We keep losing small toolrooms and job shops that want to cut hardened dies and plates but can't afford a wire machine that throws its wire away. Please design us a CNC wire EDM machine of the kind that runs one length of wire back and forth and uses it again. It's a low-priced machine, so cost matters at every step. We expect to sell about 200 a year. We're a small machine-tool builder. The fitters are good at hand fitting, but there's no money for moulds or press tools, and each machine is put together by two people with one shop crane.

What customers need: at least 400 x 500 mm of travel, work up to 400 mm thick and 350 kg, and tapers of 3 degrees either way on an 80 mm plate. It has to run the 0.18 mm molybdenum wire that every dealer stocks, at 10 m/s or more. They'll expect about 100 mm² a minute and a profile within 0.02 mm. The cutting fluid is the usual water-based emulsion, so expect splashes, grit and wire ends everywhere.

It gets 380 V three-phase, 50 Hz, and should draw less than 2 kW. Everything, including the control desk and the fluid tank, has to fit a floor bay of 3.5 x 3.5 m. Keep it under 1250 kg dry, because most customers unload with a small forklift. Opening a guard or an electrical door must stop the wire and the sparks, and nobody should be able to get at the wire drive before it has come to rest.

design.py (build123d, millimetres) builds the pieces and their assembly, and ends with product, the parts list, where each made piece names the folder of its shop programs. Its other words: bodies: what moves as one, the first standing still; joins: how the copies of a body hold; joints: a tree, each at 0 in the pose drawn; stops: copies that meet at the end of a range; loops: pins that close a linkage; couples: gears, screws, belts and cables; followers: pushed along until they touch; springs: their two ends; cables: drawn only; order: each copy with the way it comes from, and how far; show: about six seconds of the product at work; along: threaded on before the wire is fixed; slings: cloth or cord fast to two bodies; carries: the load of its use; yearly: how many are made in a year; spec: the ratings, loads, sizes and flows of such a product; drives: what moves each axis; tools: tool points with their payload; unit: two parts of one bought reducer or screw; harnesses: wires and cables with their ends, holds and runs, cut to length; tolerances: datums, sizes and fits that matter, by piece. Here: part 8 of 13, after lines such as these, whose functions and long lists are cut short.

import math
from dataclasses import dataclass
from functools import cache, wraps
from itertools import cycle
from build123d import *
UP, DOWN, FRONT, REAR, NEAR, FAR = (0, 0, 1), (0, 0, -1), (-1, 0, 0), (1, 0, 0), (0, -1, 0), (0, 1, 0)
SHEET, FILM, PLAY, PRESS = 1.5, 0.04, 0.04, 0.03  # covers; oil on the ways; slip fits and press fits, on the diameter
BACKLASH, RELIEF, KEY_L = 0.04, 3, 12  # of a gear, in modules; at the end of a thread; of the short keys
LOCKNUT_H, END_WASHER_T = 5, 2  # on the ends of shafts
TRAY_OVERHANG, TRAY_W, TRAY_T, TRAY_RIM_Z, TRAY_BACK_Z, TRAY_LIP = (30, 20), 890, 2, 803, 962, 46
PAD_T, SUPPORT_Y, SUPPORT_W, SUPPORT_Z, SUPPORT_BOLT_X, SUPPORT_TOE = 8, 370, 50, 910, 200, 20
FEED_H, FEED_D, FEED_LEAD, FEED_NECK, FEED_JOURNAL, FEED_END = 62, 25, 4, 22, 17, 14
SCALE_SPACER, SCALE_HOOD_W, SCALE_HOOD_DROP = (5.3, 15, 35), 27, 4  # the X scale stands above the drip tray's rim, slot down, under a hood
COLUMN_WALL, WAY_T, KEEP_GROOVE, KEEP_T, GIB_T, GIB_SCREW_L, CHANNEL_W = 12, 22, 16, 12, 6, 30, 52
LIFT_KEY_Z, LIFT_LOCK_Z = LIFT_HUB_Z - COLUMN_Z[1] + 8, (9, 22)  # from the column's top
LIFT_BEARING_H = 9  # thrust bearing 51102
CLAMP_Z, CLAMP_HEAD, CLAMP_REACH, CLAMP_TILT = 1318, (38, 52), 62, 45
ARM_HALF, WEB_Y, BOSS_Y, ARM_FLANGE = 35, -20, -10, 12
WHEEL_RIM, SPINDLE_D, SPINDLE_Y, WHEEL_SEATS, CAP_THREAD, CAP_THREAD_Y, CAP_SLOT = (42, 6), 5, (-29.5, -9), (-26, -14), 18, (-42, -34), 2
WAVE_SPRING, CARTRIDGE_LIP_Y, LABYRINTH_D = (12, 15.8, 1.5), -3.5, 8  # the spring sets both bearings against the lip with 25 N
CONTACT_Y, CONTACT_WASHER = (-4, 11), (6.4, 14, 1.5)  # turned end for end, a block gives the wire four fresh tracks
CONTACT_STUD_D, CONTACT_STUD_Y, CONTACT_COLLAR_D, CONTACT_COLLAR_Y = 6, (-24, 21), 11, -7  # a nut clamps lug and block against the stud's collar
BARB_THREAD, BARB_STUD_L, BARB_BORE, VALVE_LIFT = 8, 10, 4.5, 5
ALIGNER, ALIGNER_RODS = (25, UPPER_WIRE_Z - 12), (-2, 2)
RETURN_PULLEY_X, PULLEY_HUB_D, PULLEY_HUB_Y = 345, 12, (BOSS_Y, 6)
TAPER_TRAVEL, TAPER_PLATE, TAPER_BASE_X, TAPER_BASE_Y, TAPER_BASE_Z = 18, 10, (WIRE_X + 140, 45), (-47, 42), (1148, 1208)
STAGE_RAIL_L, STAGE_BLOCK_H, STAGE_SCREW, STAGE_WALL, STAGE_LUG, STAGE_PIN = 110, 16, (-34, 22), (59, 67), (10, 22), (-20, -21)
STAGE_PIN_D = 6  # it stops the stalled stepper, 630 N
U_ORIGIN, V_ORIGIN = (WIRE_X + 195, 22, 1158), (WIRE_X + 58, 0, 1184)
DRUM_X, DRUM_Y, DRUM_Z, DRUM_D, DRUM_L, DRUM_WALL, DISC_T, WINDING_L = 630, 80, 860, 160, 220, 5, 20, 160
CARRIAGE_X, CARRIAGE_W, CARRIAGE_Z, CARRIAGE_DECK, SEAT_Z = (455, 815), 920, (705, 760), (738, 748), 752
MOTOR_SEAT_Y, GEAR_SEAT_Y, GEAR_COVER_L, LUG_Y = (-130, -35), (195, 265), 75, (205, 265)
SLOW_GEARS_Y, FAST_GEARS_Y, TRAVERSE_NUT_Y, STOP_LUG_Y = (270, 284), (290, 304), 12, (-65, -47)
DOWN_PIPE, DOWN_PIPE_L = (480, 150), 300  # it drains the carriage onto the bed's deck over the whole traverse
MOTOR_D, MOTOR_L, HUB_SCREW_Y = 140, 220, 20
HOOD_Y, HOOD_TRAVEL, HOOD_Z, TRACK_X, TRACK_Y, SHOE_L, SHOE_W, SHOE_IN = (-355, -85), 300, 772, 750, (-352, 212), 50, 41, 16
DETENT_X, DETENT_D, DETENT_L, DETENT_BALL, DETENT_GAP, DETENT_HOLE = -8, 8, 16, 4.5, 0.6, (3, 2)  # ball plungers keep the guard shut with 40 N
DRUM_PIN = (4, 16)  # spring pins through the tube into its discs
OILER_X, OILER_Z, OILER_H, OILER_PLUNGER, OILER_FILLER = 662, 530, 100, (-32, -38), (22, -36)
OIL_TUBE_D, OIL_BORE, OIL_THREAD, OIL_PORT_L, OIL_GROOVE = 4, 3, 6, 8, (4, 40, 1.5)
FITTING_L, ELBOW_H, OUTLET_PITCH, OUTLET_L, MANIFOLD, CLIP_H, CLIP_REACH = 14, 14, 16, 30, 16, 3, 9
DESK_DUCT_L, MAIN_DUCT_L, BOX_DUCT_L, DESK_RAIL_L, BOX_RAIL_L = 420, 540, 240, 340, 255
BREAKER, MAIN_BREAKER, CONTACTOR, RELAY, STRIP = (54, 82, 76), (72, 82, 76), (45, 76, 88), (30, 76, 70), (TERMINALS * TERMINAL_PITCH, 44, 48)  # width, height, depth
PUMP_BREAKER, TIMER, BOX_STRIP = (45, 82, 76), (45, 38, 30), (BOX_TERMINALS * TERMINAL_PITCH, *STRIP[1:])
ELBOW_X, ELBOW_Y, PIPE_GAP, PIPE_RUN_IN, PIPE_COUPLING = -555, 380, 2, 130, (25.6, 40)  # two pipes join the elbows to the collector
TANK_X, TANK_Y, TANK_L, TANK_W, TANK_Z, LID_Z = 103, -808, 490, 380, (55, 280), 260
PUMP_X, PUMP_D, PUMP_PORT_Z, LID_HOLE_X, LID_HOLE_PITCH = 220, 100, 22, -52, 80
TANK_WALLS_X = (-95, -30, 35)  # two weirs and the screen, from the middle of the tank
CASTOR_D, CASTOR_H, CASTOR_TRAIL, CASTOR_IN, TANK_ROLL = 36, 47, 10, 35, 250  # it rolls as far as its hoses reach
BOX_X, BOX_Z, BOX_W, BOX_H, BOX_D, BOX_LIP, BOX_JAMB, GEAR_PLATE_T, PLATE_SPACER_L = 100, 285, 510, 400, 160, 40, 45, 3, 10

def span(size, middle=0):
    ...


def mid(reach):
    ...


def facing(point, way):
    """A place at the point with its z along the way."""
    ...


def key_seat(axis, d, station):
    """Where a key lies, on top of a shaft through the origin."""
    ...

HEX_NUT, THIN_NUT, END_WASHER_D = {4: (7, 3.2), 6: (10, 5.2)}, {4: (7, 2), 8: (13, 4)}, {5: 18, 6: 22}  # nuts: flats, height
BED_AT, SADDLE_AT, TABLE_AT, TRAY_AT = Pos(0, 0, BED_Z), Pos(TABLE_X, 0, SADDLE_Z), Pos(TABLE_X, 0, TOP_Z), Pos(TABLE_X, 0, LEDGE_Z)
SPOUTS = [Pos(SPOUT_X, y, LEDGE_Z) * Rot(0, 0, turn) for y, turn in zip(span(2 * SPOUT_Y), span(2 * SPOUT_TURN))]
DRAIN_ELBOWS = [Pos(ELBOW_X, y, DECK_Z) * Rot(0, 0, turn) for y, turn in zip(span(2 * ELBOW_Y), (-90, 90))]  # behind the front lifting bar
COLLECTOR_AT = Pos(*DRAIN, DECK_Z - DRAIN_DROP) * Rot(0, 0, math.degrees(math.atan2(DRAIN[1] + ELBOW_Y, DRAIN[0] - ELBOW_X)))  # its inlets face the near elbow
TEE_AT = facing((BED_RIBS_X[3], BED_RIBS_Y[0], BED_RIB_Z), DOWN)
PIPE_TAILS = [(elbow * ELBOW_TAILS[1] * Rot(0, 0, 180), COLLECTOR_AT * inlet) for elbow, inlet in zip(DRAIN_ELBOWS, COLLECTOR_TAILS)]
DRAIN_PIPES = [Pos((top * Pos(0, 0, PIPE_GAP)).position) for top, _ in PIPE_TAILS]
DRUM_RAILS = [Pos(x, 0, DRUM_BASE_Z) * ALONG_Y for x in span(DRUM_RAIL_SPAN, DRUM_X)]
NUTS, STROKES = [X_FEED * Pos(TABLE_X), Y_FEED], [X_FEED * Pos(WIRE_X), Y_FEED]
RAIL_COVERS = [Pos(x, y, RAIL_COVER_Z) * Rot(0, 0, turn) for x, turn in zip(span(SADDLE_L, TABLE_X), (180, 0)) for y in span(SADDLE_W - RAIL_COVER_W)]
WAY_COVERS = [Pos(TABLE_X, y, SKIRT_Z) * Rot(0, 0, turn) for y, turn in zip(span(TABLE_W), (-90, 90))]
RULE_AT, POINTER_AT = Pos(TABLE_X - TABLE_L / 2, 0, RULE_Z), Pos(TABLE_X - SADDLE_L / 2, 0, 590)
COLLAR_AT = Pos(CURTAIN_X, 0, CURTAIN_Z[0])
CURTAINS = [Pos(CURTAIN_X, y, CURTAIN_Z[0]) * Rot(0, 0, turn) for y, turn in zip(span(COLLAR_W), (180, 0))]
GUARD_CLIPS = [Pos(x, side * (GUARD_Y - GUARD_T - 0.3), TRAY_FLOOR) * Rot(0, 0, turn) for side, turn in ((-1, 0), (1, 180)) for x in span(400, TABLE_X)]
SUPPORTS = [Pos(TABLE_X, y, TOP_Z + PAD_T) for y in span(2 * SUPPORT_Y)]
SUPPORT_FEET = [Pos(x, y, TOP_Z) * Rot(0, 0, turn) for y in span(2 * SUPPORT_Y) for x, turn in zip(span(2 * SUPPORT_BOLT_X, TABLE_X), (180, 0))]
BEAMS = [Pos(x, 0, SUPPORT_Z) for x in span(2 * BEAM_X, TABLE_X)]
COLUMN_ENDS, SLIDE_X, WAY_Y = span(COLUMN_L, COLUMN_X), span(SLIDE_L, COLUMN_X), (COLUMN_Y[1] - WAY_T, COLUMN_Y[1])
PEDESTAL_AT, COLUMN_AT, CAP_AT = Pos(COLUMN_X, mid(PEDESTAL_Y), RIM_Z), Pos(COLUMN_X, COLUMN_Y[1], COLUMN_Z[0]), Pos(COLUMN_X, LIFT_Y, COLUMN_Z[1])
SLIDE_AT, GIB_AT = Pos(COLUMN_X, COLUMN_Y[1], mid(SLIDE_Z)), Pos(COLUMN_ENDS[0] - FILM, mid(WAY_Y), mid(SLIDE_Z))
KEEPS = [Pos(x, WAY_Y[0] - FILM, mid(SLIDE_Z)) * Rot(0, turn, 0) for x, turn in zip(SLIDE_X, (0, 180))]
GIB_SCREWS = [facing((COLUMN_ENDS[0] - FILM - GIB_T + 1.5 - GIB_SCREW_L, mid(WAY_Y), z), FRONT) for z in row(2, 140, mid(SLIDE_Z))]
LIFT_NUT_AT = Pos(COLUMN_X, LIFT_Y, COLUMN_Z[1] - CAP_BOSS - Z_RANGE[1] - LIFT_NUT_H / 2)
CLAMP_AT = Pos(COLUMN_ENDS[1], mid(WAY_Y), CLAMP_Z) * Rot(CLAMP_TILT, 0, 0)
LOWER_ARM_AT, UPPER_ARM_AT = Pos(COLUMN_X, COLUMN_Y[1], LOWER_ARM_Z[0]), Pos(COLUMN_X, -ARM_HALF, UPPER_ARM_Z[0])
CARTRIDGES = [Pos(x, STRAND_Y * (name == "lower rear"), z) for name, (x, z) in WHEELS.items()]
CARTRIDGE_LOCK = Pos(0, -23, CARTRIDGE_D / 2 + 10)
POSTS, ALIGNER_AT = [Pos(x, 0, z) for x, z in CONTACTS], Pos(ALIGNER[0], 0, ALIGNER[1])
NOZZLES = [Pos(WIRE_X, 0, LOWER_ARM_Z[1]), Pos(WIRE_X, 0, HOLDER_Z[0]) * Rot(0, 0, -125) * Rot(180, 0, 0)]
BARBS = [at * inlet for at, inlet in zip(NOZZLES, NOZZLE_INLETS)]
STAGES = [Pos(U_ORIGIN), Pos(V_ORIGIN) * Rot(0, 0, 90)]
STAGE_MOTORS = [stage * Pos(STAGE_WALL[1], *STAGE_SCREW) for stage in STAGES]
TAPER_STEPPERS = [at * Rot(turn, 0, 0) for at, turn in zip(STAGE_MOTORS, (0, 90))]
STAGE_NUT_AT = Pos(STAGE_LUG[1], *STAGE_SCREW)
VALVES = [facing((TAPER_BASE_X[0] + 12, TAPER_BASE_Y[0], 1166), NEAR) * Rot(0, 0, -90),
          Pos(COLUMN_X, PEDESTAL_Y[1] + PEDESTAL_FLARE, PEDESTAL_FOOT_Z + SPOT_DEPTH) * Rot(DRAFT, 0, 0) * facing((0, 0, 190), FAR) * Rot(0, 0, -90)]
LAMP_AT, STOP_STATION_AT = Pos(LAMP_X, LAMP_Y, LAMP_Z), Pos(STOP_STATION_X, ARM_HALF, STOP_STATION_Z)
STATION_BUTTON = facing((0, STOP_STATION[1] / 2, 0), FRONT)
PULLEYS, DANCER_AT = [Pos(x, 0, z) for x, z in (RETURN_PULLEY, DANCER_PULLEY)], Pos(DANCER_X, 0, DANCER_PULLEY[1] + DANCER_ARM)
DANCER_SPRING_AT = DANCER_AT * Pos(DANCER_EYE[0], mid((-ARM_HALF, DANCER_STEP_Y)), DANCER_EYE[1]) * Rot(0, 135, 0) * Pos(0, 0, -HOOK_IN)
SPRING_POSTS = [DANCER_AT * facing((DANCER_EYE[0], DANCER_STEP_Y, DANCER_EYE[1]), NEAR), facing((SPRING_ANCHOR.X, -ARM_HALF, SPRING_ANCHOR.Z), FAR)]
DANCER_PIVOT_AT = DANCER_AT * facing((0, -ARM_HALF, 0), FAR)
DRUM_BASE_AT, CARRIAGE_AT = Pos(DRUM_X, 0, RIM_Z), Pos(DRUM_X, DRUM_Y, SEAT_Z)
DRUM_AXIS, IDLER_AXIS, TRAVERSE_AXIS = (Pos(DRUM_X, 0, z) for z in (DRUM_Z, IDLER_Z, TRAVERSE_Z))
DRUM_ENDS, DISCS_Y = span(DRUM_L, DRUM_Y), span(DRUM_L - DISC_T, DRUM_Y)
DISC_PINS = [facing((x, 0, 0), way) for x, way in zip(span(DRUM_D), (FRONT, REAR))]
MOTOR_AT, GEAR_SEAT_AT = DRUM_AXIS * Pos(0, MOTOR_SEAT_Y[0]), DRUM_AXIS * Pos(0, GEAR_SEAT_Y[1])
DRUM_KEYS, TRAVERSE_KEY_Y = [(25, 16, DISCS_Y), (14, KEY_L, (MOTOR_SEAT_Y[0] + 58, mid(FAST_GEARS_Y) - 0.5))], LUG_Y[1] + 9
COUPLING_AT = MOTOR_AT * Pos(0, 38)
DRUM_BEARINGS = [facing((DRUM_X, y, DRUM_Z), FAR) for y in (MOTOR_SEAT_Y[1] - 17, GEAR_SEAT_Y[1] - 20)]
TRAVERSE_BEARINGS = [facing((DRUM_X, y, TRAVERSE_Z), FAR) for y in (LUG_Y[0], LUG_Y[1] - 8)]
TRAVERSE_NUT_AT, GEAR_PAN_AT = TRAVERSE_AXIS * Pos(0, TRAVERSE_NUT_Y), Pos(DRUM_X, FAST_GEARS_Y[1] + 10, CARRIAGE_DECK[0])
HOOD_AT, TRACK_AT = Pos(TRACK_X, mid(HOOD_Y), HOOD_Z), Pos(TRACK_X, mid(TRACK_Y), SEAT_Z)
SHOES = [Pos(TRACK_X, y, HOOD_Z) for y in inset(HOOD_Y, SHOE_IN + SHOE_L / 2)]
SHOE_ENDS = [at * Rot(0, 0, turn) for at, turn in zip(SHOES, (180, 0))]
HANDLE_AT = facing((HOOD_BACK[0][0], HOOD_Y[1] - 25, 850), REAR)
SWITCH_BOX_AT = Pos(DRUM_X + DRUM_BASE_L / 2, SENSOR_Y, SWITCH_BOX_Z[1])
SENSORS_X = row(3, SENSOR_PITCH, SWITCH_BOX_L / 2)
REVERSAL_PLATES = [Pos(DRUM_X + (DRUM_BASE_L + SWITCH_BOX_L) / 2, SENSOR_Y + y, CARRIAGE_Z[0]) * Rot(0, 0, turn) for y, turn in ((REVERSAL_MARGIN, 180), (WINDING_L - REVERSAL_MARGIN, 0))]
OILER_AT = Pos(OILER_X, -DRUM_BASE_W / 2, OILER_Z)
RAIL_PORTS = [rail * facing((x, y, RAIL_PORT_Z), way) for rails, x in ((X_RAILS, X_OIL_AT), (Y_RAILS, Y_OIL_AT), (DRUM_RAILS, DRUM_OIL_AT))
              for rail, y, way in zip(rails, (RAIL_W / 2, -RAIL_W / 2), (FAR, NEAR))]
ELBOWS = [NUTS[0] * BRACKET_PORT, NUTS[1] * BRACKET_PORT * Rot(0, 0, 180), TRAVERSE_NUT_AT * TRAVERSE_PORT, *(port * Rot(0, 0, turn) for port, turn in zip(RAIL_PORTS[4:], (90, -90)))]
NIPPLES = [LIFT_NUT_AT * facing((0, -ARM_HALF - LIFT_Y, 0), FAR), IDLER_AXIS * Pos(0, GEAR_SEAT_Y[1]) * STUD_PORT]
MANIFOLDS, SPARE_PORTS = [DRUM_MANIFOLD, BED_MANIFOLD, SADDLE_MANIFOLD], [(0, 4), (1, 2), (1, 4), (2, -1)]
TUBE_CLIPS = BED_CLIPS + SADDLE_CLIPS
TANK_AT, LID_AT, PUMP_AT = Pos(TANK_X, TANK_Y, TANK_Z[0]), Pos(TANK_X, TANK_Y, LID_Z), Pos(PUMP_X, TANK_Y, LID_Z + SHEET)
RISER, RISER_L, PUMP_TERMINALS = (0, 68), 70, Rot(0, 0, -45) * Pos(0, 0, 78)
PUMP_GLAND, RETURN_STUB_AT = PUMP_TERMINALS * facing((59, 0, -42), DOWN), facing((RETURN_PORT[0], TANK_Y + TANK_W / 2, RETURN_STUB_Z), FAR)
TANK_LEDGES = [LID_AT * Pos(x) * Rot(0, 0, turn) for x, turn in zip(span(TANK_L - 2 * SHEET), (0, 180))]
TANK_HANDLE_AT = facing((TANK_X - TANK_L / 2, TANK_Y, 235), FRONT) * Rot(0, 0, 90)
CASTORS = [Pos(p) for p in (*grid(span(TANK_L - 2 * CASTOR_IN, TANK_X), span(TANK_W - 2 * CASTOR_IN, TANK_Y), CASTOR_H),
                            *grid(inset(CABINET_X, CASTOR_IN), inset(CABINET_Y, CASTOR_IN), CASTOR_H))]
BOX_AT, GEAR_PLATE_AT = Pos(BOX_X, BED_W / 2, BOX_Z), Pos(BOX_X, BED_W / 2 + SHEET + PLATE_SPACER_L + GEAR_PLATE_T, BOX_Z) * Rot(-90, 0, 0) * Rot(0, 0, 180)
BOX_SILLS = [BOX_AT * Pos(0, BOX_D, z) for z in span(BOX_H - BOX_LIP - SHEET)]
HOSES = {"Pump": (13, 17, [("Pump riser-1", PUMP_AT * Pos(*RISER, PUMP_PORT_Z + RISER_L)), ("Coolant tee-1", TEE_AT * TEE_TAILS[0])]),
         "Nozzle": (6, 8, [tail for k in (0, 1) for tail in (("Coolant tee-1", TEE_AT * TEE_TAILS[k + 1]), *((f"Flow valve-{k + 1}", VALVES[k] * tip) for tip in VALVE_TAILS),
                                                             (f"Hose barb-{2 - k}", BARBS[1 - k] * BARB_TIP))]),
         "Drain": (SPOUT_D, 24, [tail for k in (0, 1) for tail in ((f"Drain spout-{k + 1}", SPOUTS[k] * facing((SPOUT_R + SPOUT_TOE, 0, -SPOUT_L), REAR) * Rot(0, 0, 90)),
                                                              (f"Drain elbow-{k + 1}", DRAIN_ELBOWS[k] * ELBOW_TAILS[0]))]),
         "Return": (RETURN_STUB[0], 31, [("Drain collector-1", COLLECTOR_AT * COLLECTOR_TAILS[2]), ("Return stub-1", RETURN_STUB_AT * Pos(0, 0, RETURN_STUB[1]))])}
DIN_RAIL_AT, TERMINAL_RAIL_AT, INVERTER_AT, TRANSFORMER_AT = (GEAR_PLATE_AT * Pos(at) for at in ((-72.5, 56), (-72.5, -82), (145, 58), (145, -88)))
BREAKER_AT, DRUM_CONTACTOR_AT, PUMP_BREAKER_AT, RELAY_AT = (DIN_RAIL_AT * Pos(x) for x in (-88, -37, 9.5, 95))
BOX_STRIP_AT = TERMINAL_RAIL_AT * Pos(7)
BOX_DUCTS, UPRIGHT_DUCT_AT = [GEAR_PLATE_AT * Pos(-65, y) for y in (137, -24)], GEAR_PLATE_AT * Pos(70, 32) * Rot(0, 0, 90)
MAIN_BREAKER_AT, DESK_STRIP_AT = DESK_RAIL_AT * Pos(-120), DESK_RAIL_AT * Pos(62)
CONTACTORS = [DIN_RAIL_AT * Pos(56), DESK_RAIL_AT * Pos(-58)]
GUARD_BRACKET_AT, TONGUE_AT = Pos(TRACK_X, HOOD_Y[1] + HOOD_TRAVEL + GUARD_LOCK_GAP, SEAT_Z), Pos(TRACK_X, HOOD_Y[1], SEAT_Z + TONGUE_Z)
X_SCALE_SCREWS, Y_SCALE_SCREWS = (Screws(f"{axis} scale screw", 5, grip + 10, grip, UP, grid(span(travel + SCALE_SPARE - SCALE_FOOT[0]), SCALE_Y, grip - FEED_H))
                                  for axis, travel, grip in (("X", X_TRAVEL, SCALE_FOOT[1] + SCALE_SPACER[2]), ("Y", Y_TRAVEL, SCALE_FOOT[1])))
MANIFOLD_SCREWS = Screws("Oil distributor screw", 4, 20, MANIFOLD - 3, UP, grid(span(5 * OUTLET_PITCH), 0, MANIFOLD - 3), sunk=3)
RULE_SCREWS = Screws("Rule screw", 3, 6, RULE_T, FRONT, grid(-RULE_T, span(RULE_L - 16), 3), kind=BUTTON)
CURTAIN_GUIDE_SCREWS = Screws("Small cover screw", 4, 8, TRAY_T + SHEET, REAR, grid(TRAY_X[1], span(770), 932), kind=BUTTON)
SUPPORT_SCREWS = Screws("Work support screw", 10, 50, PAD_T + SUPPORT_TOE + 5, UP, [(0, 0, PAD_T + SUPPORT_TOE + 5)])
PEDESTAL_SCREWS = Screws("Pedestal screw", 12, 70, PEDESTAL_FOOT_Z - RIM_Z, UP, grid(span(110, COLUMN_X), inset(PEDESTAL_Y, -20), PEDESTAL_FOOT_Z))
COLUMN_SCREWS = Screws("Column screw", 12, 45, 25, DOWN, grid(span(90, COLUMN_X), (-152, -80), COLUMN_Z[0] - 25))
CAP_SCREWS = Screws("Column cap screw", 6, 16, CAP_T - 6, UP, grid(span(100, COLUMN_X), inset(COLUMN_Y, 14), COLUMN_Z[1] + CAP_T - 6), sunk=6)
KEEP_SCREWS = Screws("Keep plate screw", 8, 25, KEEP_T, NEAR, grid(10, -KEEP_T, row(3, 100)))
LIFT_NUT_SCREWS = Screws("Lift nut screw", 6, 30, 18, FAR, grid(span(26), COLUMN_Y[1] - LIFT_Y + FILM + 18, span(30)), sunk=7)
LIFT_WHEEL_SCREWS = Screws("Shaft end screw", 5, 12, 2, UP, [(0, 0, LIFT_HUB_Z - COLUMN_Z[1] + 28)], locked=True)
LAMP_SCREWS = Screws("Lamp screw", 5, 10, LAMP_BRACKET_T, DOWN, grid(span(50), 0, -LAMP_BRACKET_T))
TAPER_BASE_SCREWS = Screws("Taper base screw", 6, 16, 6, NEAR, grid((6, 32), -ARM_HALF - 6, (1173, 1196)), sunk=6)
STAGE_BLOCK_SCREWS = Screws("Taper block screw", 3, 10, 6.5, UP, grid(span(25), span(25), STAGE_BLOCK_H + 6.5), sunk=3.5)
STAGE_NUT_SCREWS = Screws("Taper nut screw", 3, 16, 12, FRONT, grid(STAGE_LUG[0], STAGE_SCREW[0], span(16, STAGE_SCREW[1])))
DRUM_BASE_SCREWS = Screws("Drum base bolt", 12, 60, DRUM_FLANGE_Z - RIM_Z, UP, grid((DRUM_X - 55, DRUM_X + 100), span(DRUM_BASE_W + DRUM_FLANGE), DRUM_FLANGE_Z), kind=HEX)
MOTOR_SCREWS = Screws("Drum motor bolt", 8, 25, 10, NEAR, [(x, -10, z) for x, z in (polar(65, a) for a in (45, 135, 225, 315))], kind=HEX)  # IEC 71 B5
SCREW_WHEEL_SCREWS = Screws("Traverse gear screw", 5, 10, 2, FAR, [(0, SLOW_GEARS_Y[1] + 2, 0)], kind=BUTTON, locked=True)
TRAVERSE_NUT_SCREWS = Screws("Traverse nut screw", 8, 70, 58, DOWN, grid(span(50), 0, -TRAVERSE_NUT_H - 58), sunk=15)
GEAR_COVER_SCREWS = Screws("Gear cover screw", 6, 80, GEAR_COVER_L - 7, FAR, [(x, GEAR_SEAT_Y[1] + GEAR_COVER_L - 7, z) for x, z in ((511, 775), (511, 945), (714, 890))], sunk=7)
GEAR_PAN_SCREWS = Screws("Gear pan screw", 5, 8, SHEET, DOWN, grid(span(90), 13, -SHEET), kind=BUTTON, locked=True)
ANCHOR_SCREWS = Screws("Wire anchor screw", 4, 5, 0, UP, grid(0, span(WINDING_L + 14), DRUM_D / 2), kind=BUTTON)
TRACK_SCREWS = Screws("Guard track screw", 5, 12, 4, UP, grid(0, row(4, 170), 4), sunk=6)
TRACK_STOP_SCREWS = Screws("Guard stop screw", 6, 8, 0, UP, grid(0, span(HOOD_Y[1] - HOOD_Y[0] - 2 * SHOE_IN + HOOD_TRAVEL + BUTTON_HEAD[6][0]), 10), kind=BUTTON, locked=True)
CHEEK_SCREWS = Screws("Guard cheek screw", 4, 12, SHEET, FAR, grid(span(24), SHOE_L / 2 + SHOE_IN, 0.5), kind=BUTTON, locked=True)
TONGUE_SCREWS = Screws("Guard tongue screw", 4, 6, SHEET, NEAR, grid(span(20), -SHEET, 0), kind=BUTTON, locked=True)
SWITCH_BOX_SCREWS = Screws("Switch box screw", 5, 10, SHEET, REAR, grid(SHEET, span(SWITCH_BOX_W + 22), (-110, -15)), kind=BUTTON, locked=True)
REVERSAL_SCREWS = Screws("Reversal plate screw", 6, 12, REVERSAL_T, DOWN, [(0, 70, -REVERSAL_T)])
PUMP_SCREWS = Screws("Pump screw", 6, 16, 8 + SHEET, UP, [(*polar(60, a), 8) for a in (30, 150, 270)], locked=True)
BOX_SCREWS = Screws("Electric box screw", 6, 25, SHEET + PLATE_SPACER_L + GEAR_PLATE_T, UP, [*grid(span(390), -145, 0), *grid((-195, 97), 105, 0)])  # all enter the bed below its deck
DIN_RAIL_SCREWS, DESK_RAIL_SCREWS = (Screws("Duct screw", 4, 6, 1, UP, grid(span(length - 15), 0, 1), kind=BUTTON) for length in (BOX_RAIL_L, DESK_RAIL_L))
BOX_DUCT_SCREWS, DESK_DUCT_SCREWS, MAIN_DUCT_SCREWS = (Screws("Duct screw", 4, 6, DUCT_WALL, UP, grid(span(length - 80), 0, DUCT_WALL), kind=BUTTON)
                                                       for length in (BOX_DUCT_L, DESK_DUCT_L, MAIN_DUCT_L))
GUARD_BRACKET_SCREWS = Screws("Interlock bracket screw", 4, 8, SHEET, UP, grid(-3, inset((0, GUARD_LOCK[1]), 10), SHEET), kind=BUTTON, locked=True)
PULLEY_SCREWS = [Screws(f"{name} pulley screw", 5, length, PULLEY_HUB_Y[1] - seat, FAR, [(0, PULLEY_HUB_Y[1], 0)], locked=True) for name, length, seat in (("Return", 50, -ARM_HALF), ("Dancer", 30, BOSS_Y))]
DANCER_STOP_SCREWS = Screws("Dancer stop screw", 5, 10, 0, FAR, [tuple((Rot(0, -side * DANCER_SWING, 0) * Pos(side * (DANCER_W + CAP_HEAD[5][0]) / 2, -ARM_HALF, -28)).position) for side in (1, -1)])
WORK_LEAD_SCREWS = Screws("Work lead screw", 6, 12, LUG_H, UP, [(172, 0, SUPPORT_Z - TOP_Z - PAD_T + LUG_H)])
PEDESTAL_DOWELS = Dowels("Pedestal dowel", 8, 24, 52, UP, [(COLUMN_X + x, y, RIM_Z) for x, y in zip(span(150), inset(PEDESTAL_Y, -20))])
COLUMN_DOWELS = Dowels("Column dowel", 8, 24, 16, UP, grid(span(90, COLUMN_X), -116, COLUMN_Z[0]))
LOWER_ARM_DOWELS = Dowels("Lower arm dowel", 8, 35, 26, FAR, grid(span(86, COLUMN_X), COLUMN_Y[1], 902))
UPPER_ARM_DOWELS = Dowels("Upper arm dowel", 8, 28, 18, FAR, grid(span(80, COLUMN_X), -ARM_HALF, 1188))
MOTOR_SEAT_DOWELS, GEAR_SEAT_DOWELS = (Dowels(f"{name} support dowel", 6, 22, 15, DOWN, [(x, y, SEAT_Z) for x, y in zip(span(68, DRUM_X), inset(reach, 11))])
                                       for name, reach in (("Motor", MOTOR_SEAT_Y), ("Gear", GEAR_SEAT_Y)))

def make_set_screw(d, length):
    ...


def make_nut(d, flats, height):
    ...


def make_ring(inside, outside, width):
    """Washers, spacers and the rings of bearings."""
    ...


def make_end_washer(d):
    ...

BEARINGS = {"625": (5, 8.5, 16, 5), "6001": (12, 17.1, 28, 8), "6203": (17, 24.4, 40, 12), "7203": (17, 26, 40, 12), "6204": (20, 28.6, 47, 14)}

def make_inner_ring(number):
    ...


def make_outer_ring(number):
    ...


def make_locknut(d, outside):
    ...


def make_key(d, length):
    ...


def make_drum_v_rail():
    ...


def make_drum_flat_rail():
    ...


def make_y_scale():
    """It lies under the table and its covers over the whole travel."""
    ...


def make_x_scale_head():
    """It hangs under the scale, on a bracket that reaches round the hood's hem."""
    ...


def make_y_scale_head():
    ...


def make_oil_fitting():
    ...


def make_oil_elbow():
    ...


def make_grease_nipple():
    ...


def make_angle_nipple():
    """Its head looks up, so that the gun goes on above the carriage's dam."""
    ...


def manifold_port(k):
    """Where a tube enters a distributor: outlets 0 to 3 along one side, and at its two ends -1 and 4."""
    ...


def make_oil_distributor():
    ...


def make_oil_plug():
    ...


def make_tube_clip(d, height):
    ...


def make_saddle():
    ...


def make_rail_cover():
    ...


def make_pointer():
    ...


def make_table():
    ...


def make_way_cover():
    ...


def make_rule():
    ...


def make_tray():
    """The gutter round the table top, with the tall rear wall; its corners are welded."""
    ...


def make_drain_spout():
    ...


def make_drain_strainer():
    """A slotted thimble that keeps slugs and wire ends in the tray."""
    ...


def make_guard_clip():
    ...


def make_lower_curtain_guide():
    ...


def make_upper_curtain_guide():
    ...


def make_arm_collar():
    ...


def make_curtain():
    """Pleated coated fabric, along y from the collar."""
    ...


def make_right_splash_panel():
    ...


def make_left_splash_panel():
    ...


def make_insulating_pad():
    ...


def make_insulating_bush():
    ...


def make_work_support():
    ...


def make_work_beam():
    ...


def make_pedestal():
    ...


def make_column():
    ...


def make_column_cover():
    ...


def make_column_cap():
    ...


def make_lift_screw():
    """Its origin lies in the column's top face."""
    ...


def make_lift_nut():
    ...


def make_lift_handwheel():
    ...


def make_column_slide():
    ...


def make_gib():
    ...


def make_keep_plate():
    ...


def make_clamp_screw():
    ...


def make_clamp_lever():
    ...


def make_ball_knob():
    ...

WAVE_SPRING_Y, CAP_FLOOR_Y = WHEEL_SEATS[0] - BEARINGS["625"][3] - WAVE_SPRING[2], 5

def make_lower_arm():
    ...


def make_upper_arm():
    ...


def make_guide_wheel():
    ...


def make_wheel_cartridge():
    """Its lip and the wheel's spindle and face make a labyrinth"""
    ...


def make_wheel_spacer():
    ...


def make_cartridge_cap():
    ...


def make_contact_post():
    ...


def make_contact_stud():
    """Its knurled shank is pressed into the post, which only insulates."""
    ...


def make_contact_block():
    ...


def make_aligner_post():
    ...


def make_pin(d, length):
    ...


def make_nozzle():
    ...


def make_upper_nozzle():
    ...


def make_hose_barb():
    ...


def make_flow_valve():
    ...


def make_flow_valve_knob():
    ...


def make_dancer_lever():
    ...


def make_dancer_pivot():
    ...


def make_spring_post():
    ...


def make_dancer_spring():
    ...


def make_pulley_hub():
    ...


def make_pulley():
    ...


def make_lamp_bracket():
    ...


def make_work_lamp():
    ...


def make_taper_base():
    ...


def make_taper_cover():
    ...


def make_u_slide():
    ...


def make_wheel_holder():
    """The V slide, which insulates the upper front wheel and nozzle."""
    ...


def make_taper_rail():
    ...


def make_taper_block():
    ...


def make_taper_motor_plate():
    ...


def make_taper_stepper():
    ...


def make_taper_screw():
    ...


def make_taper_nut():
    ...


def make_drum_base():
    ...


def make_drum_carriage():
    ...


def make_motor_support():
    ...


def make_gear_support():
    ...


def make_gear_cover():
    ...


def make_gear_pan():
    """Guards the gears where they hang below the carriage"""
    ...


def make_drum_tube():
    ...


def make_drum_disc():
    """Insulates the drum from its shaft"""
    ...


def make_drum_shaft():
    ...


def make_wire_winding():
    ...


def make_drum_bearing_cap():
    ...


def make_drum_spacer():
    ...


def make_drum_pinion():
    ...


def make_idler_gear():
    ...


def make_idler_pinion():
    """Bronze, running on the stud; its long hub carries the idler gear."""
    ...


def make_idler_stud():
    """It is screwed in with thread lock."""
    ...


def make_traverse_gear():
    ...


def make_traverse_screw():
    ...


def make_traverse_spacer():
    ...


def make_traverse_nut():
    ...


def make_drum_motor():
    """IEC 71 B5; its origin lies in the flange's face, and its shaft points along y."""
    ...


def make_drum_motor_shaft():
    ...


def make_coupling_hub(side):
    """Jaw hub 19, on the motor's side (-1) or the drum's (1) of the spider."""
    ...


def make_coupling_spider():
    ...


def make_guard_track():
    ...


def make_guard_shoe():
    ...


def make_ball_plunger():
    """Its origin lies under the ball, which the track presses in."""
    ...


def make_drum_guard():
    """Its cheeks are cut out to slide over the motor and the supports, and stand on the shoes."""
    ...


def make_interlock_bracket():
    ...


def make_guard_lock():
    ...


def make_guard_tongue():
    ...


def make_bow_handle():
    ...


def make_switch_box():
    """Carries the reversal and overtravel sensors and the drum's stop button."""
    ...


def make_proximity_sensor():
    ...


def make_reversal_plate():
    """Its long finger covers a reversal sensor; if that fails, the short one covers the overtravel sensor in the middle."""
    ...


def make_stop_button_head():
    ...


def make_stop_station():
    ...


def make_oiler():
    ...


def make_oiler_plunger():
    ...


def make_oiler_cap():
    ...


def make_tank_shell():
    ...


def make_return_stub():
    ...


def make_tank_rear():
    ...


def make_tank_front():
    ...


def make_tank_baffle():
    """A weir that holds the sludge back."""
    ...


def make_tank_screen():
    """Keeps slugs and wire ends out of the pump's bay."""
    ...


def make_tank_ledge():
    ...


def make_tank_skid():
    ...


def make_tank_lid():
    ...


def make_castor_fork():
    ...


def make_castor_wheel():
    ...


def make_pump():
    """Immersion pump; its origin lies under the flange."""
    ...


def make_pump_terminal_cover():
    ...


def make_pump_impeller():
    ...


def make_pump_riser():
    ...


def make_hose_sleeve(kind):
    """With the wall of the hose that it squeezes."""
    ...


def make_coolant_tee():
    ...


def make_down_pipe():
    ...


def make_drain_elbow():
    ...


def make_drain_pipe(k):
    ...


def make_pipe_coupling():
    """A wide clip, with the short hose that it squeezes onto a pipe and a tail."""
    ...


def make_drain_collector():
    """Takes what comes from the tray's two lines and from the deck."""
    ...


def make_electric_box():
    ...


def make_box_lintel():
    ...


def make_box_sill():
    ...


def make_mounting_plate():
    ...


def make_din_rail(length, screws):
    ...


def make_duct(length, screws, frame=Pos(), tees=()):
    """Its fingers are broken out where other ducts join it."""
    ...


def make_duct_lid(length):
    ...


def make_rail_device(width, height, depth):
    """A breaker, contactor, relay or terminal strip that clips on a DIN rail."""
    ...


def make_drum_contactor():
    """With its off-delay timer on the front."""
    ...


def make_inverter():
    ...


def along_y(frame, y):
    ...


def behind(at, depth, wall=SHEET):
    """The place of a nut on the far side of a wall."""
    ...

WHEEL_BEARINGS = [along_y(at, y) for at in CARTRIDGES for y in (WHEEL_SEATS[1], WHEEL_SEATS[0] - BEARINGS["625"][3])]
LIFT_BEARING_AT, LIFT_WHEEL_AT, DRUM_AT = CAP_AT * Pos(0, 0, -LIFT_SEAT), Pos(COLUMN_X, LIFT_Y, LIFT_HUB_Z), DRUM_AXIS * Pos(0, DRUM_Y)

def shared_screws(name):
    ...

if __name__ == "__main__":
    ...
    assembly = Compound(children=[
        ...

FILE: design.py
        STROKES[1] * make_y_scale(),  # Y scale-1
        *[STROKES[0] * Pos(x, y, -FEED_H) * make_ring(*SCALE_SPACER) for x, y, _ in X_SCALE_SCREWS.places],  # Scale spacer
        *X_SCALE_SCREWS.copies(STROKES[0]),  # X scale screw
        *Y_SCALE_SCREWS.copies(STROKES[1]),  # Y scale screw
        NUTS[0] * make_x_scale_head(),  # X scale head-1
        NUTS[1] * make_y_scale_head(),  # Y scale head-1
        *shared_screws("Scale head screw"),  # Scale head screw

        SADDLE_AT * make_saddle(),  # Saddle-1
        *[at * make_rail_cover() for at in RAIL_COVERS],  # Rail cover
        *shared_screws("Cover screw"),  # Cover screw
        POINTER_AT * make_pointer(),  # Pointer-1
        TABLE_AT * make_table(),  # Table-1
        *[at * make_way_cover() for at in WAY_COVERS],  # Way cover
        RULE_AT * make_rule(),  # Rule-1
        *RULE_SCREWS.copies(RULE_AT),  # Rule screw
        TRAY_AT * make_tray(),  # Tray-1
        *[at * make_drain_spout() for at in SPOUTS],  # Drain spout
        *[at * Pos(0, 0, TRAY_T) * make_drain_strainer() for at in SPOUTS],  # Drain strainer
        *[at * make_guard_clip() for at in GUARD_CLIPS],  # Guard clip
        COLLAR_AT * make_lower_curtain_guide(),  # Lower curtain guide-1
        COLLAR_AT * make_upper_curtain_guide(),  # Upper curtain guide-1
        *shared_screws("Small cover screw"),  # Small cover screw
        *CURTAIN_GUIDE_SCREWS.nuts(),  # Curtain guide nut
        COLLAR_AT * make_arm_collar(),  # Arm collar-1
        *[at * make_curtain() for at in CURTAINS],  # Curtain
        TRAY_AT * make_right_splash_panel(),  # Right splash panel-1
        TRAY_AT * make_left_splash_panel(),  # Left splash panel-1
        *[at * make_insulating_pad() for at in SUPPORT_FEET],  # Insulating pad
        *[at * make_work_support() for at in SUPPORTS],  # Work support
        *[at * Pos(0, 0, PAD_T + SUPPORT_TOE) * make_insulating_bush() for at in SUPPORT_FEET],  # Insulating bush
        *[at * Pos(0, 0, SUPPORT_SCREWS.grip - 2) * make_ring(10.5, 20, 2) for at in SUPPORT_FEET],  # Work support washer
        *shared_screws("Work support screw"),  # Work support screw
        *WORK_LEAD_SCREWS.copies(SUPPORTS[0]),  # Work lead screw
        *[at * make_work_beam() for at in BEAMS],  # Work beam

        PEDESTAL_AT * make_pedestal(),  # Pedestal-1
        *PEDESTAL_SCREWS.copies(),  # Pedestal screw
        *PEDESTAL_DOWELS.copies(),  # Pedestal dowel
        COLUMN_AT * make_column(),  # Column-1
        *COLUMN_SCREWS.copies(),  # Column screw
        *COLUMN_DOWELS.copies(),  # Column dowel
        COLUMN_AT * make_column_cover(),  # Column cover-1
        CAP_AT * make_column_cap(),  # Column cap-1
        *CAP_SCREWS.copies(),  # Column cap screw
        CAP_AT * make_lift_screw(),  # Lift screw-1
        LIFT_BEARING_AT * make_ring(16, 28, LIFT_BEARING_H / 2),  # Lift bearing housing washer-1
        LIFT_BEARING_AT * Pos(0, 0, LIFT_BEARING_H / 2) * make_ring(15, 27.8, LIFT_BEARING_H / 2),  # Lift bearing shaft washer-1
        *[LIFT_BEARING_AT * Pos(0, 0, LIFT_BEARING_H + k * LOCKNUT_H) * make_locknut(15, 25) for k in (0, 1)],  # Lift locknut
        CAP_AT * key_seat("Z", 12, LIFT_KEY_Z) * make_key(12, KEY_L),  # Lead screw key-1
        LIFT_WHEEL_AT * make_lift_handwheel(),  # Lift handwheel-1
        behind(CAP_AT * LIFT_WHEEL_SCREWS.seats[0], END_WASHER_T, 0) * make_end_washer(5),  # Shaft end washer-1
        *shared_screws("Shaft end screw"),  # Shaft end screw
        SLIDE_AT * make_column_slide(),  # Column slide-1
        LIFT_NUT_AT * make_lift_nut(),  # Lift nut-1

        *LIFT_NUT_SCREWS.copies(LIFT_NUT_AT),  # Lift nut screw
        GIB_AT * make_gib(),  # Gib-1
        *[at * make_set_screw(6, GIB_SCREW_L) for at in GIB_SCREWS],  # Gib screw
        *[facing((SLIDE_X[0], mid(WAY_Y), at.position.Z), FRONT) * make_nut(6, *HEX_NUT[6]) for at in GIB_SCREWS],  # Gib nut
        *[at * make_keep_plate() for at in KEEPS],  # Keep plate
        *KEEP_SCREWS.copies(*KEEPS),  # Keep plate screw
        CLAMP_AT * make_clamp_screw(),  # Clamp screw-1
        CLAMP_AT * Pos(mid(CLAMP_HEAD)) * make_clamp_lever(),  # Clamp lever-1
        CLAMP_AT * Pos(mid(CLAMP_HEAD), CLAMP_REACH) * make_ball_knob(),  # Ball knob-1

        LOWER_ARM_AT * make_lower_arm(),  # Lower arm-1
        *shared_screws("Arm screw"),  # Arm screw
        *LOWER_ARM_DOWELS.copies(),  # Lower arm dowel
        UPPER_ARM_AT * make_upper_arm(),  # Upper arm-1
        *UPPER_ARM_DOWELS.copies(),  # Upper arm dowel
        *[at * make_wheel_cartridge() for at in CARTRIDGES],  # Wheel cartridge
        *[at * make_outer_ring("625") for at in WHEEL_BEARINGS],  # Wheel bearing outer ring
        *[at * make_inner_ring("625") for at in WHEEL_BEARINGS],  # Wheel bearing inner ring
        *[along_y(at, WHEEL_SEATS[0]) * make_wheel_spacer() for at in CARTRIDGES],  # Wheel spacer
        *[at * make_guide_wheel() for at in CARTRIDGES],  # Guide wheel
        *[behind(at, THIN_NUT[4][1], 0) * make_nut(4, *THIN_NUT[4]) for at in WHEEL_BEARINGS[1::2]],  # Guide wheel nut
        *[along_y(at, WAVE_SPRING_Y) * make_ring(*WAVE_SPRING) for at in CARTRIDGES],  # Wheel wave spring
        *[at * Pos(0, CAP_THREAD_Y[0]) * make_cartridge_cap() for at in CARTRIDGES],  # Cartridge cap
        *[at * CARTRIDGE_LOCK * make_set_screw(5, 10) for at in CARTRIDGES],  # Cartridge set screw
        *[at * make_contact_post() for at in POSTS],  # Contact post
        *[at * make_contact_block() for at in POSTS],  # Contact block
        *[at * make_contact_stud() for at in POSTS],  # Contact stud
        *[along_y(at, CONTACT_Y[1]) * make_ring(*CONTACT_WASHER) for at in POSTS],  # Contact washer
        *[along_y(at, CONTACT_Y[1] + CONTACT_WASHER[2]) * make_nut(CONTACT_STUD_D, *HEX_NUT[CONTACT_STUD_D]) for at in POSTS],  # Contact nut
        ALIGNER_AT * make_aligner_post(),  # Aligner post-1
        *[ALIGNER_AT * Pos(0, y, -4) * make_pin(3, 22) for y in ALIGNER_RODS],  # Aligner rod
        DANCER_AT * make_dancer_lever(),  # Dancer lever-1
        DANCER_PIVOT_AT * make_dancer_pivot(),  # Dancer pivot-1
        *DANCER_STOP_SCREWS.copies(DANCER_AT),  # Dancer stop screw
        *[at * make_spring_post() for at in SPRING_POSTS],  # Spring post
        DANCER_SPRING_AT * make_dancer_spring(),  # Dancer spring-1
        along_y(PULLEYS[0], -ARM_HALF) * make_ring(5.3, PULLEY_HUB_D, ARM_HALF + BOSS_Y),  # Pulley spacer-1
        *[at * make_pulley_hub() for at in PULLEYS],  # Pulley hub
        *[at * make_pulley() for at in PULLEYS],  # Pulley
        *PULLEY_SCREWS[0].copies(PULLEYS[0]),  # Return pulley screw
        *PULLEY_SCREWS[1].copies(PULLEYS[1]),  # Dancer pulley screw
        STOP_STATION_AT * make_stop_station(),  # Stop station-1
        STOP_STATION_AT * STATION_BUTTON * make_stop_button_head(),  # Stop station head-1
        NOZZLES[0] * make_nozzle(),  # Nozzle-1
        NOZZLES[1] * make_upper_nozzle(),  # Upper nozzle-1
        *[at * make_hose_barb() for at in BARBS],  # Hose barb
        *[at * make_flow_valve() for at in VALVES],  # Flow valve
        *[at * Pos(0, 0, -VALVE_LIFT) * make_flow_valve_knob() for at in VALVES],  # Flow valve knob
        LAMP_AT * make_lamp_bracket(),  # Lamp bracket-1
        *shared_screws("Bracket screw"),  # Bracket screw
        LAMP_AT * make_work_lamp(),  # Work lamp-1
        *LAMP_SCREWS.copies(LAMP_AT),  # Lamp screw

        STAGES[0] * make_taper_base(),  # Taper base-1
        *TAPER_BASE_SCREWS.copies(),  # Taper base screw
        STAGES[0] * make_taper_cover(),  # Taper cover-1
        STAGES[0] * make_u_slide(),  # U slide-1
        Pos(V_ORIGIN) * make_wheel_holder(),  # Wheel holder-1
        *[at * make_taper_rail() for at in STAGES],  # Taper rail
        *shared_screws("Taper stage screw"),  # Taper stage screw
        *[at * make_taper_block() for at in STAGES],  # Taper block
        *STAGE_BLOCK_SCREWS.copies(*STAGES),  # Taper block screw
        *[at * Pos(*STAGE_PIN, -TAPER_PLATE) * make_pin(STAGE_PIN_D, 30) for at in STAGES],  # Taper stop pin
        *[at * make_taper_motor_plate() for at in STAGE_MOTORS],  # Taper motor plate
        *[at * make_taper_stepper() for at in TAPER_STEPPERS],  # Taper stepper
        *[at * make_taper_screw() for at in STAGE_MOTORS],  # Taper lead screw
        *[at * STAGE_NUT_AT * make_taper_nut() for at in STAGES],  # Taper nut
        *STAGE_NUT_SCREWS.copies(*STAGES),  # Taper nut screw

        DRUM_BASE_AT * make_drum_base(),  # Drum base-1
        *DRUM_BASE_SCREWS.copies(),  # Drum base bolt
        DRUM_RAILS[0] * make_drum_v_rail(),  # Drum V rail-1
        DRUM_RAILS[1] * make_drum_flat_rail(),  # Drum flat rail-1
        CARRIAGE_AT * make_drum_carriage(),  # Drum carriage-1
        MOTOR_AT * make_motor_support(),  # Motor support-1
        *MOTOR_SEAT_DOWELS.copies(),  # Motor support dowel
        GEAR_SEAT_AT * make_gear_support(),  # Gear support-1
        *GEAR_SEAT_DOWELS.copies(),  # Gear support dowel
        *[at * make_outer_ring("6204") for at in DRUM_BEARINGS],  # Drum bearing outer ring
        *[at * make_inner_ring("6204") for at in DRUM_BEARINGS],  # Drum bearing inner ring
        GEAR_SEAT_AT * make_drum_bearing_cap(),  # Drum bearing cap-1
        DRUM_AXIS * make_drum_shaft(),  # Drum shaft-1
        *[DRUM_AXIS * key_seat("Y", d, y) * make_key(d, length) for d, length, stations in DRUM_KEYS[:1] for y in stations],  # Drum disc key
        *[DRUM_AXIS * key_seat("Y", d, y) * make_key(d, length) for d, length, stations in DRUM_KEYS[1:] for y in stations],  # Drum shaft key
        *[DRUM_AXIS * Pos(0, y) * make_drum_disc() for y in DISCS_Y],  # Drum disc
        DRUM_AT * make_drum_tube(),  # Drum tube-1
        *[DRUM_AXIS * Pos(0, y) * at * Pos(0, 0, -DRUM_PIN[1] - 0.2) * make_pin(*DRUM_PIN) for y in DISCS_Y for at in DISC_PINS],  # Drum pin
        *ANCHOR_SCREWS.copies(DRUM_AT),  # Wire anchor screw
        along_y(DRUM_AT, -WINDING_L / 2) * make_wire_winding(),  # Wire winding-1
        DRUM_BEARINGS[1] * Pos(0, 0, BEARINGS["6204"][3]) * make_drum_spacer(),  # Drum spacer-1
        DRUM_AXIS * Pos(0, FAST_GEARS_Y[0]) * make_drum_pinion(),  # Drum pinion-1
        along_y(DRUM_AXIS, FAST_GEARS_Y[1]) * make_end_washer(5),  # Shaft end washer-2
        IDLER_AXIS * Pos(0, GEAR_SEAT_Y[1]) * make_idler_stud(),  # Idler stud-1
        IDLER_AXIS * Pos(0, SLOW_GEARS_Y[0]) * make_idler_pinion(),  # Idler pinion-1
        IDLER_AXIS * key_seat("Y", 25, mid(FAST_GEARS_Y)) * make_key(25, KEY_L),  # Idler key-1
        IDLER_AXIS * Pos(0, FAST_GEARS_Y[0]) * make_idler_gear(),  # Idler gear-1
        TRAVERSE_AXIS * make_traverse_screw(),  # Traverse screw-1
        *[at * make_outer_ring("6001") for at in TRAVERSE_BEARINGS],  # Traverse bearing outer ring
        *[at * make_inner_ring("6001") for at in TRAVERSE_BEARINGS],  # Traverse bearing inner ring
        TRAVERSE_BEARINGS[0] * Pos(0, 0, BEARINGS["6001"][3]) * make_traverse_spacer(),  # Traverse spacer-1
        TRAVERSE_AXIS * key_seat("Y", 12, TRAVERSE_KEY_Y) * make_key(12, KEY_L),  # Lead screw key-2
        TRAVERSE_AXIS * Pos(0, SLOW_GEARS_Y[0]) * make_traverse_gear(),  # Traverse gear-1
        along_y(TRAVERSE_AXIS, SLOW_GEARS_Y[1]) * make_end_washer(5),  # Shaft end washer-3
        *SCREW_WHEEL_SCREWS.copies(TRAVERSE_AXIS),  # Traverse gear screw
        TRAVERSE_NUT_AT * make_traverse_nut(),  # Traverse nut-1
        *TRAVERSE_NUT_SCREWS.copies(TRAVERSE_NUT_AT),  # Traverse nut screw
        GEAR_SEAT_AT * make_gear_cover(),  # Gear cover-1
        *GEAR_COVER_SCREWS.copies(),  # Gear cover screw
        GEAR_PAN_AT * make_gear_pan(),  # Gear pan-1
        *GEAR_PAN_SCREWS.copies(GEAR_PAN_AT),  # Gear pan screw
        Pos(*DOWN_PIPE, CARRIAGE_DECK[1] - 1 - DOWN_PIPE_L) * make_down_pipe(),  # Down pipe-1
        MOTOR_AT * make_drum_motor(),  # Drum motor-1
        MOTOR_AT * make_drum_motor_shaft(),  # Drum motor shaft-1
        *MOTOR_SCREWS.copies(MOTOR_AT),  # Drum motor bolt
        COUPLING_AT * make_coupling_hub(-1),  # Motor coupling hub-1
        COUPLING_AT * make_coupling_hub(1),  # Drum coupling hub-1
        COUPLING_AT * make_coupling_spider(),  # Coupling spider-1
        *[COUPLING_AT * facing((0, y, -19), DOWN) * make_set_screw(5, 12) for y in span(2 * HUB_SCREW_Y)],  # Coupling set screw
        TRACK_AT * make_guard_track(),  # Guard track-1
        *TRACK_SCREWS.copies(TRACK_AT),  # Guard track screw
        *TRACK_STOP_SCREWS.copies(TRACK_AT),  # Guard stop screw
        *[at * make_guard_shoe() for at in SHOES],  # Guard shoe
        *shared_screws("Guard screw"),  # Guard screw
        *[at * Pos(DETENT_X, 0, SEAT_Z - HOOD_Z + 10) * make_ball_plunger() for at in SHOES],  # Guard detent
        HOOD_AT * make_drum_guard(),  # Drum guard-1
        *[at * make_bow_handle() for at in (HANDLE_AT, TANK_HANDLE_AT)],  # Bow handle
        GUARD_BRACKET_AT * make_interlock_bracket(),  # Interlock bracket-1
        *GUARD_BRACKET_SCREWS.copies(GUARD_BRACKET_AT),  # Interlock bracket screw
        GUARD_BRACKET_AT * make_guard_lock(),  # Guard lock-1
        TONGUE_AT * make_guard_tongue(),  # Guard tongue-1
        *TONGUE_SCREWS.copies(TONGUE_AT),  # Guard tongue screw
        *CHEEK_SCREWS.copies(*SHOE_ENDS),  # Guard cheek screw
        SWITCH_BOX_AT * make_switch_box(),  # Switch box-1
        *SWITCH_BOX_SCREWS.copies(SWITCH_BOX_AT),  # Switch box screw
        *[SWITCH_BOX_AT * Pos(x) * make_proximity_sensor() for x in SENSORS_X],  # Proximity sensor
        *[at * Pos(x) * make_nut(8, *THIN_NUT[8]) for at in (SWITCH_BOX_AT, behind(SWITCH_BOX_AT, THIN_NUT[8][1])) for x in SENSORS_X],  # Sensor nut
        *[at * make_reversal_plate() for at in REVERSAL_PLATES],  # Reversal plate
        *REVERSAL_SCREWS.copies(*REVERSAL_PLATES),  # Reversal plate screw

        OILER_AT * make_oiler(),  # Oiler-1
        OILER_AT * Pos(OILER_PLUNGER) * make_oiler_plunger(),  # Oiler plunger-1
        OILER_AT * Pos(*OILER_FILLER, OILER_H) * make_oiler_cap(),  # Oiler cap-1
        *[at * make_oil_distributor() for at in MANIFOLDS],  # Oil distributor
        *MANIFOLD_SCREWS.copies(*MANIFOLDS),  # Oil distributor screw
        *[MANIFOLDS[k] * manifold_port(n) * make_oil_plug() for k, n in SPARE_PORTS],  # Oil plug
        *[at * make_oil_fitting() for at in RAIL_PORTS[:4]],  # Oil fitting
        *[at * make_oil_elbow() for at in ELBOWS],  # Oil elbow
        NIPPLES[0] * make_grease_nipple(),  # Grease nipple-1
        NIPPLES[1] * make_angle_nipple(),  # Angle nipple-1
        *[at * make_tube_clip(OIL_TUBE_D, CLIP_H) for at in TUBE_CLIPS],  # Tube clip
        *shared_screws("Clip screw"),  # Clip screw

        TANK_AT * make_tank_shell(),  # Tank shell-1
        TANK_AT * Pos((SHEET - TANK_L) / 2) * make_tank_front(),  # Tank front-1
        TANK_AT * Pos((TANK_L - SHEET) / 2) * make_tank_rear(),  # Tank rear-1
        *[TANK_AT * Pos(x) * make_tank_baffle() for x in TANK_WALLS_X[:2]],  # Tank baffle
        TANK_AT * Pos(TANK_WALLS_X[2]) * make_tank_screen(),  # Tank screen-1
        *[at * make_tank_ledge() for at in TANK_LEDGES],  # Tank ledge
        *[Pos(x, TANK_Y, CASTOR_H) * make_tank_skid() for x in span(TANK_L - 2 * CASTOR_IN, TANK_X)],  # Tank skid
        *[at * make_castor_fork() for at in CASTORS],  # Castor fork
        *[at * Pos(CASTOR_TRAIL, 0, CASTOR_D / 2 - CASTOR_H) * make_castor_wheel() for at in CASTORS],  # Castor wheel
        RETURN_STUB_AT * make_return_stub(),  # Return stub-1
        LID_AT * make_tank_lid(),  # Tank lid-1
        PUMP_AT * make_pump(),  # Pump-1
        PUMP_AT * PUMP_TERMINALS * make_pump_terminal_cover(),  # Pump terminal cover-1
        PUMP_AT * make_pump_impeller(),  # Pump impeller-1
        *PUMP_SCREWS.copies(PUMP_AT),  # Pump screw
        *PUMP_SCREWS.nuts(PUMP_AT),  # Pump nut
        PUMP_AT * Pos(*RISER, PUMP_PORT_Z) * make_pump_riser(),  # Pump riser-1
        TEE_AT * make_coolant_tee(),  # Coolant tee-1
        *[at * make_drain_elbow() for at in DRAIN_ELBOWS],  # Drain elbow
        COLLECTOR_AT * make_drain_collector(),  # Drain collector-1
        DRAIN_PIPES[0] * make_drain_pipe(0),  # Near drain pipe-1
        DRAIN_PIPES[1] * make_drain_pipe(1),  # Far drain pipe-1
        *[tip * Pos(0, 0, PIPE_GAP / 2) * make_pipe_coupling() for tips in PIPE_TAILS for tip in tips],  # Pipe coupling
        *[tip * make_hose_sleeve("Pump") for _, tip in HOSES["Pump"][2]],  # Pump hose sleeve
        *[tip * make_hose_sleeve("Nozzle") for _, tip in HOSES["Nozzle"][2]],  # Nozzle hose sleeve
        *[tip * make_hose_sleeve("Drain") for _, tip in HOSES["Drain"][2]],  # Drain hose sleeve
        *[tip * make_hose_sleeve("Return") for _, tip in HOSES["Return"][2]],  # Return hose sleeve

        BOX_AT * make_electric_box(),  # Electric box-1
        BOX_SILLS[0] * make_box_sill(),  # Box sill-1
        BOX_SILLS[1] * make_box_lintel(),  # Box lintel-1
        GEAR_PLATE_AT * make_mounting_plate(),  # Mounting plate-1
        *[behind(GEAR_PLATE_AT * seat, PLATE_SPACER_L, GEAR_PLATE_T) * make_ring(6.4, 14, PLATE_SPACER_L) for seat in BOX_SCREWS.seats],  # Plate spacer
        *BOX_SCREWS.copies(GEAR_PLATE_AT),  # Electric box screw
        *[at * make_din_rail(BOX_RAIL_L, DIN_RAIL_SCREWS) for at in (DIN_RAIL_AT, TERMINAL_RAIL_AT)],  # DIN rail
        *[at * make_duct(BOX_DUCT_L, BOX_DUCT_SCREWS) for at in BOX_DUCTS],  # Box duct
        UPRIGHT_DUCT_AT * make_duct(BOX_DUCT_L, BOX_DUCT_SCREWS, UPRIGHT_DUCT_AT, BOX_DUCTS),  # Upright duct-1
        *shared_screws("Duct screw"),  # Duct screw
        *[at * make_duct_lid(BOX_DUCT_L) for at in (*BOX_DUCTS, UPRIGHT_DUCT_AT)],  # Box duct lid
        BREAKER_AT * make_rail_device(*BREAKER),  # Circuit breaker-1
        *[at * make_rail_device(*CONTACTOR) for at in CONTACTORS],  # Contactor
        RELAY_AT * make_rail_device(*RELAY),  # Reversing relay-1

        DESK_STRIP_AT * make_rail_device(*STRIP),  # Terminal strip-1
        BOX_STRIP_AT * make_rail_device(*BOX_STRIP),  # Box terminal strip-1
        DRUM_CONTACTOR_AT * make_drum_contactor(),  # Drum contactor-1
        PUMP_BREAKER_AT * make_rail_device(*PUMP_BREAKER),  # Pump breaker-1
        INVERTER_AT * make_inverter(),  # Inverter-1
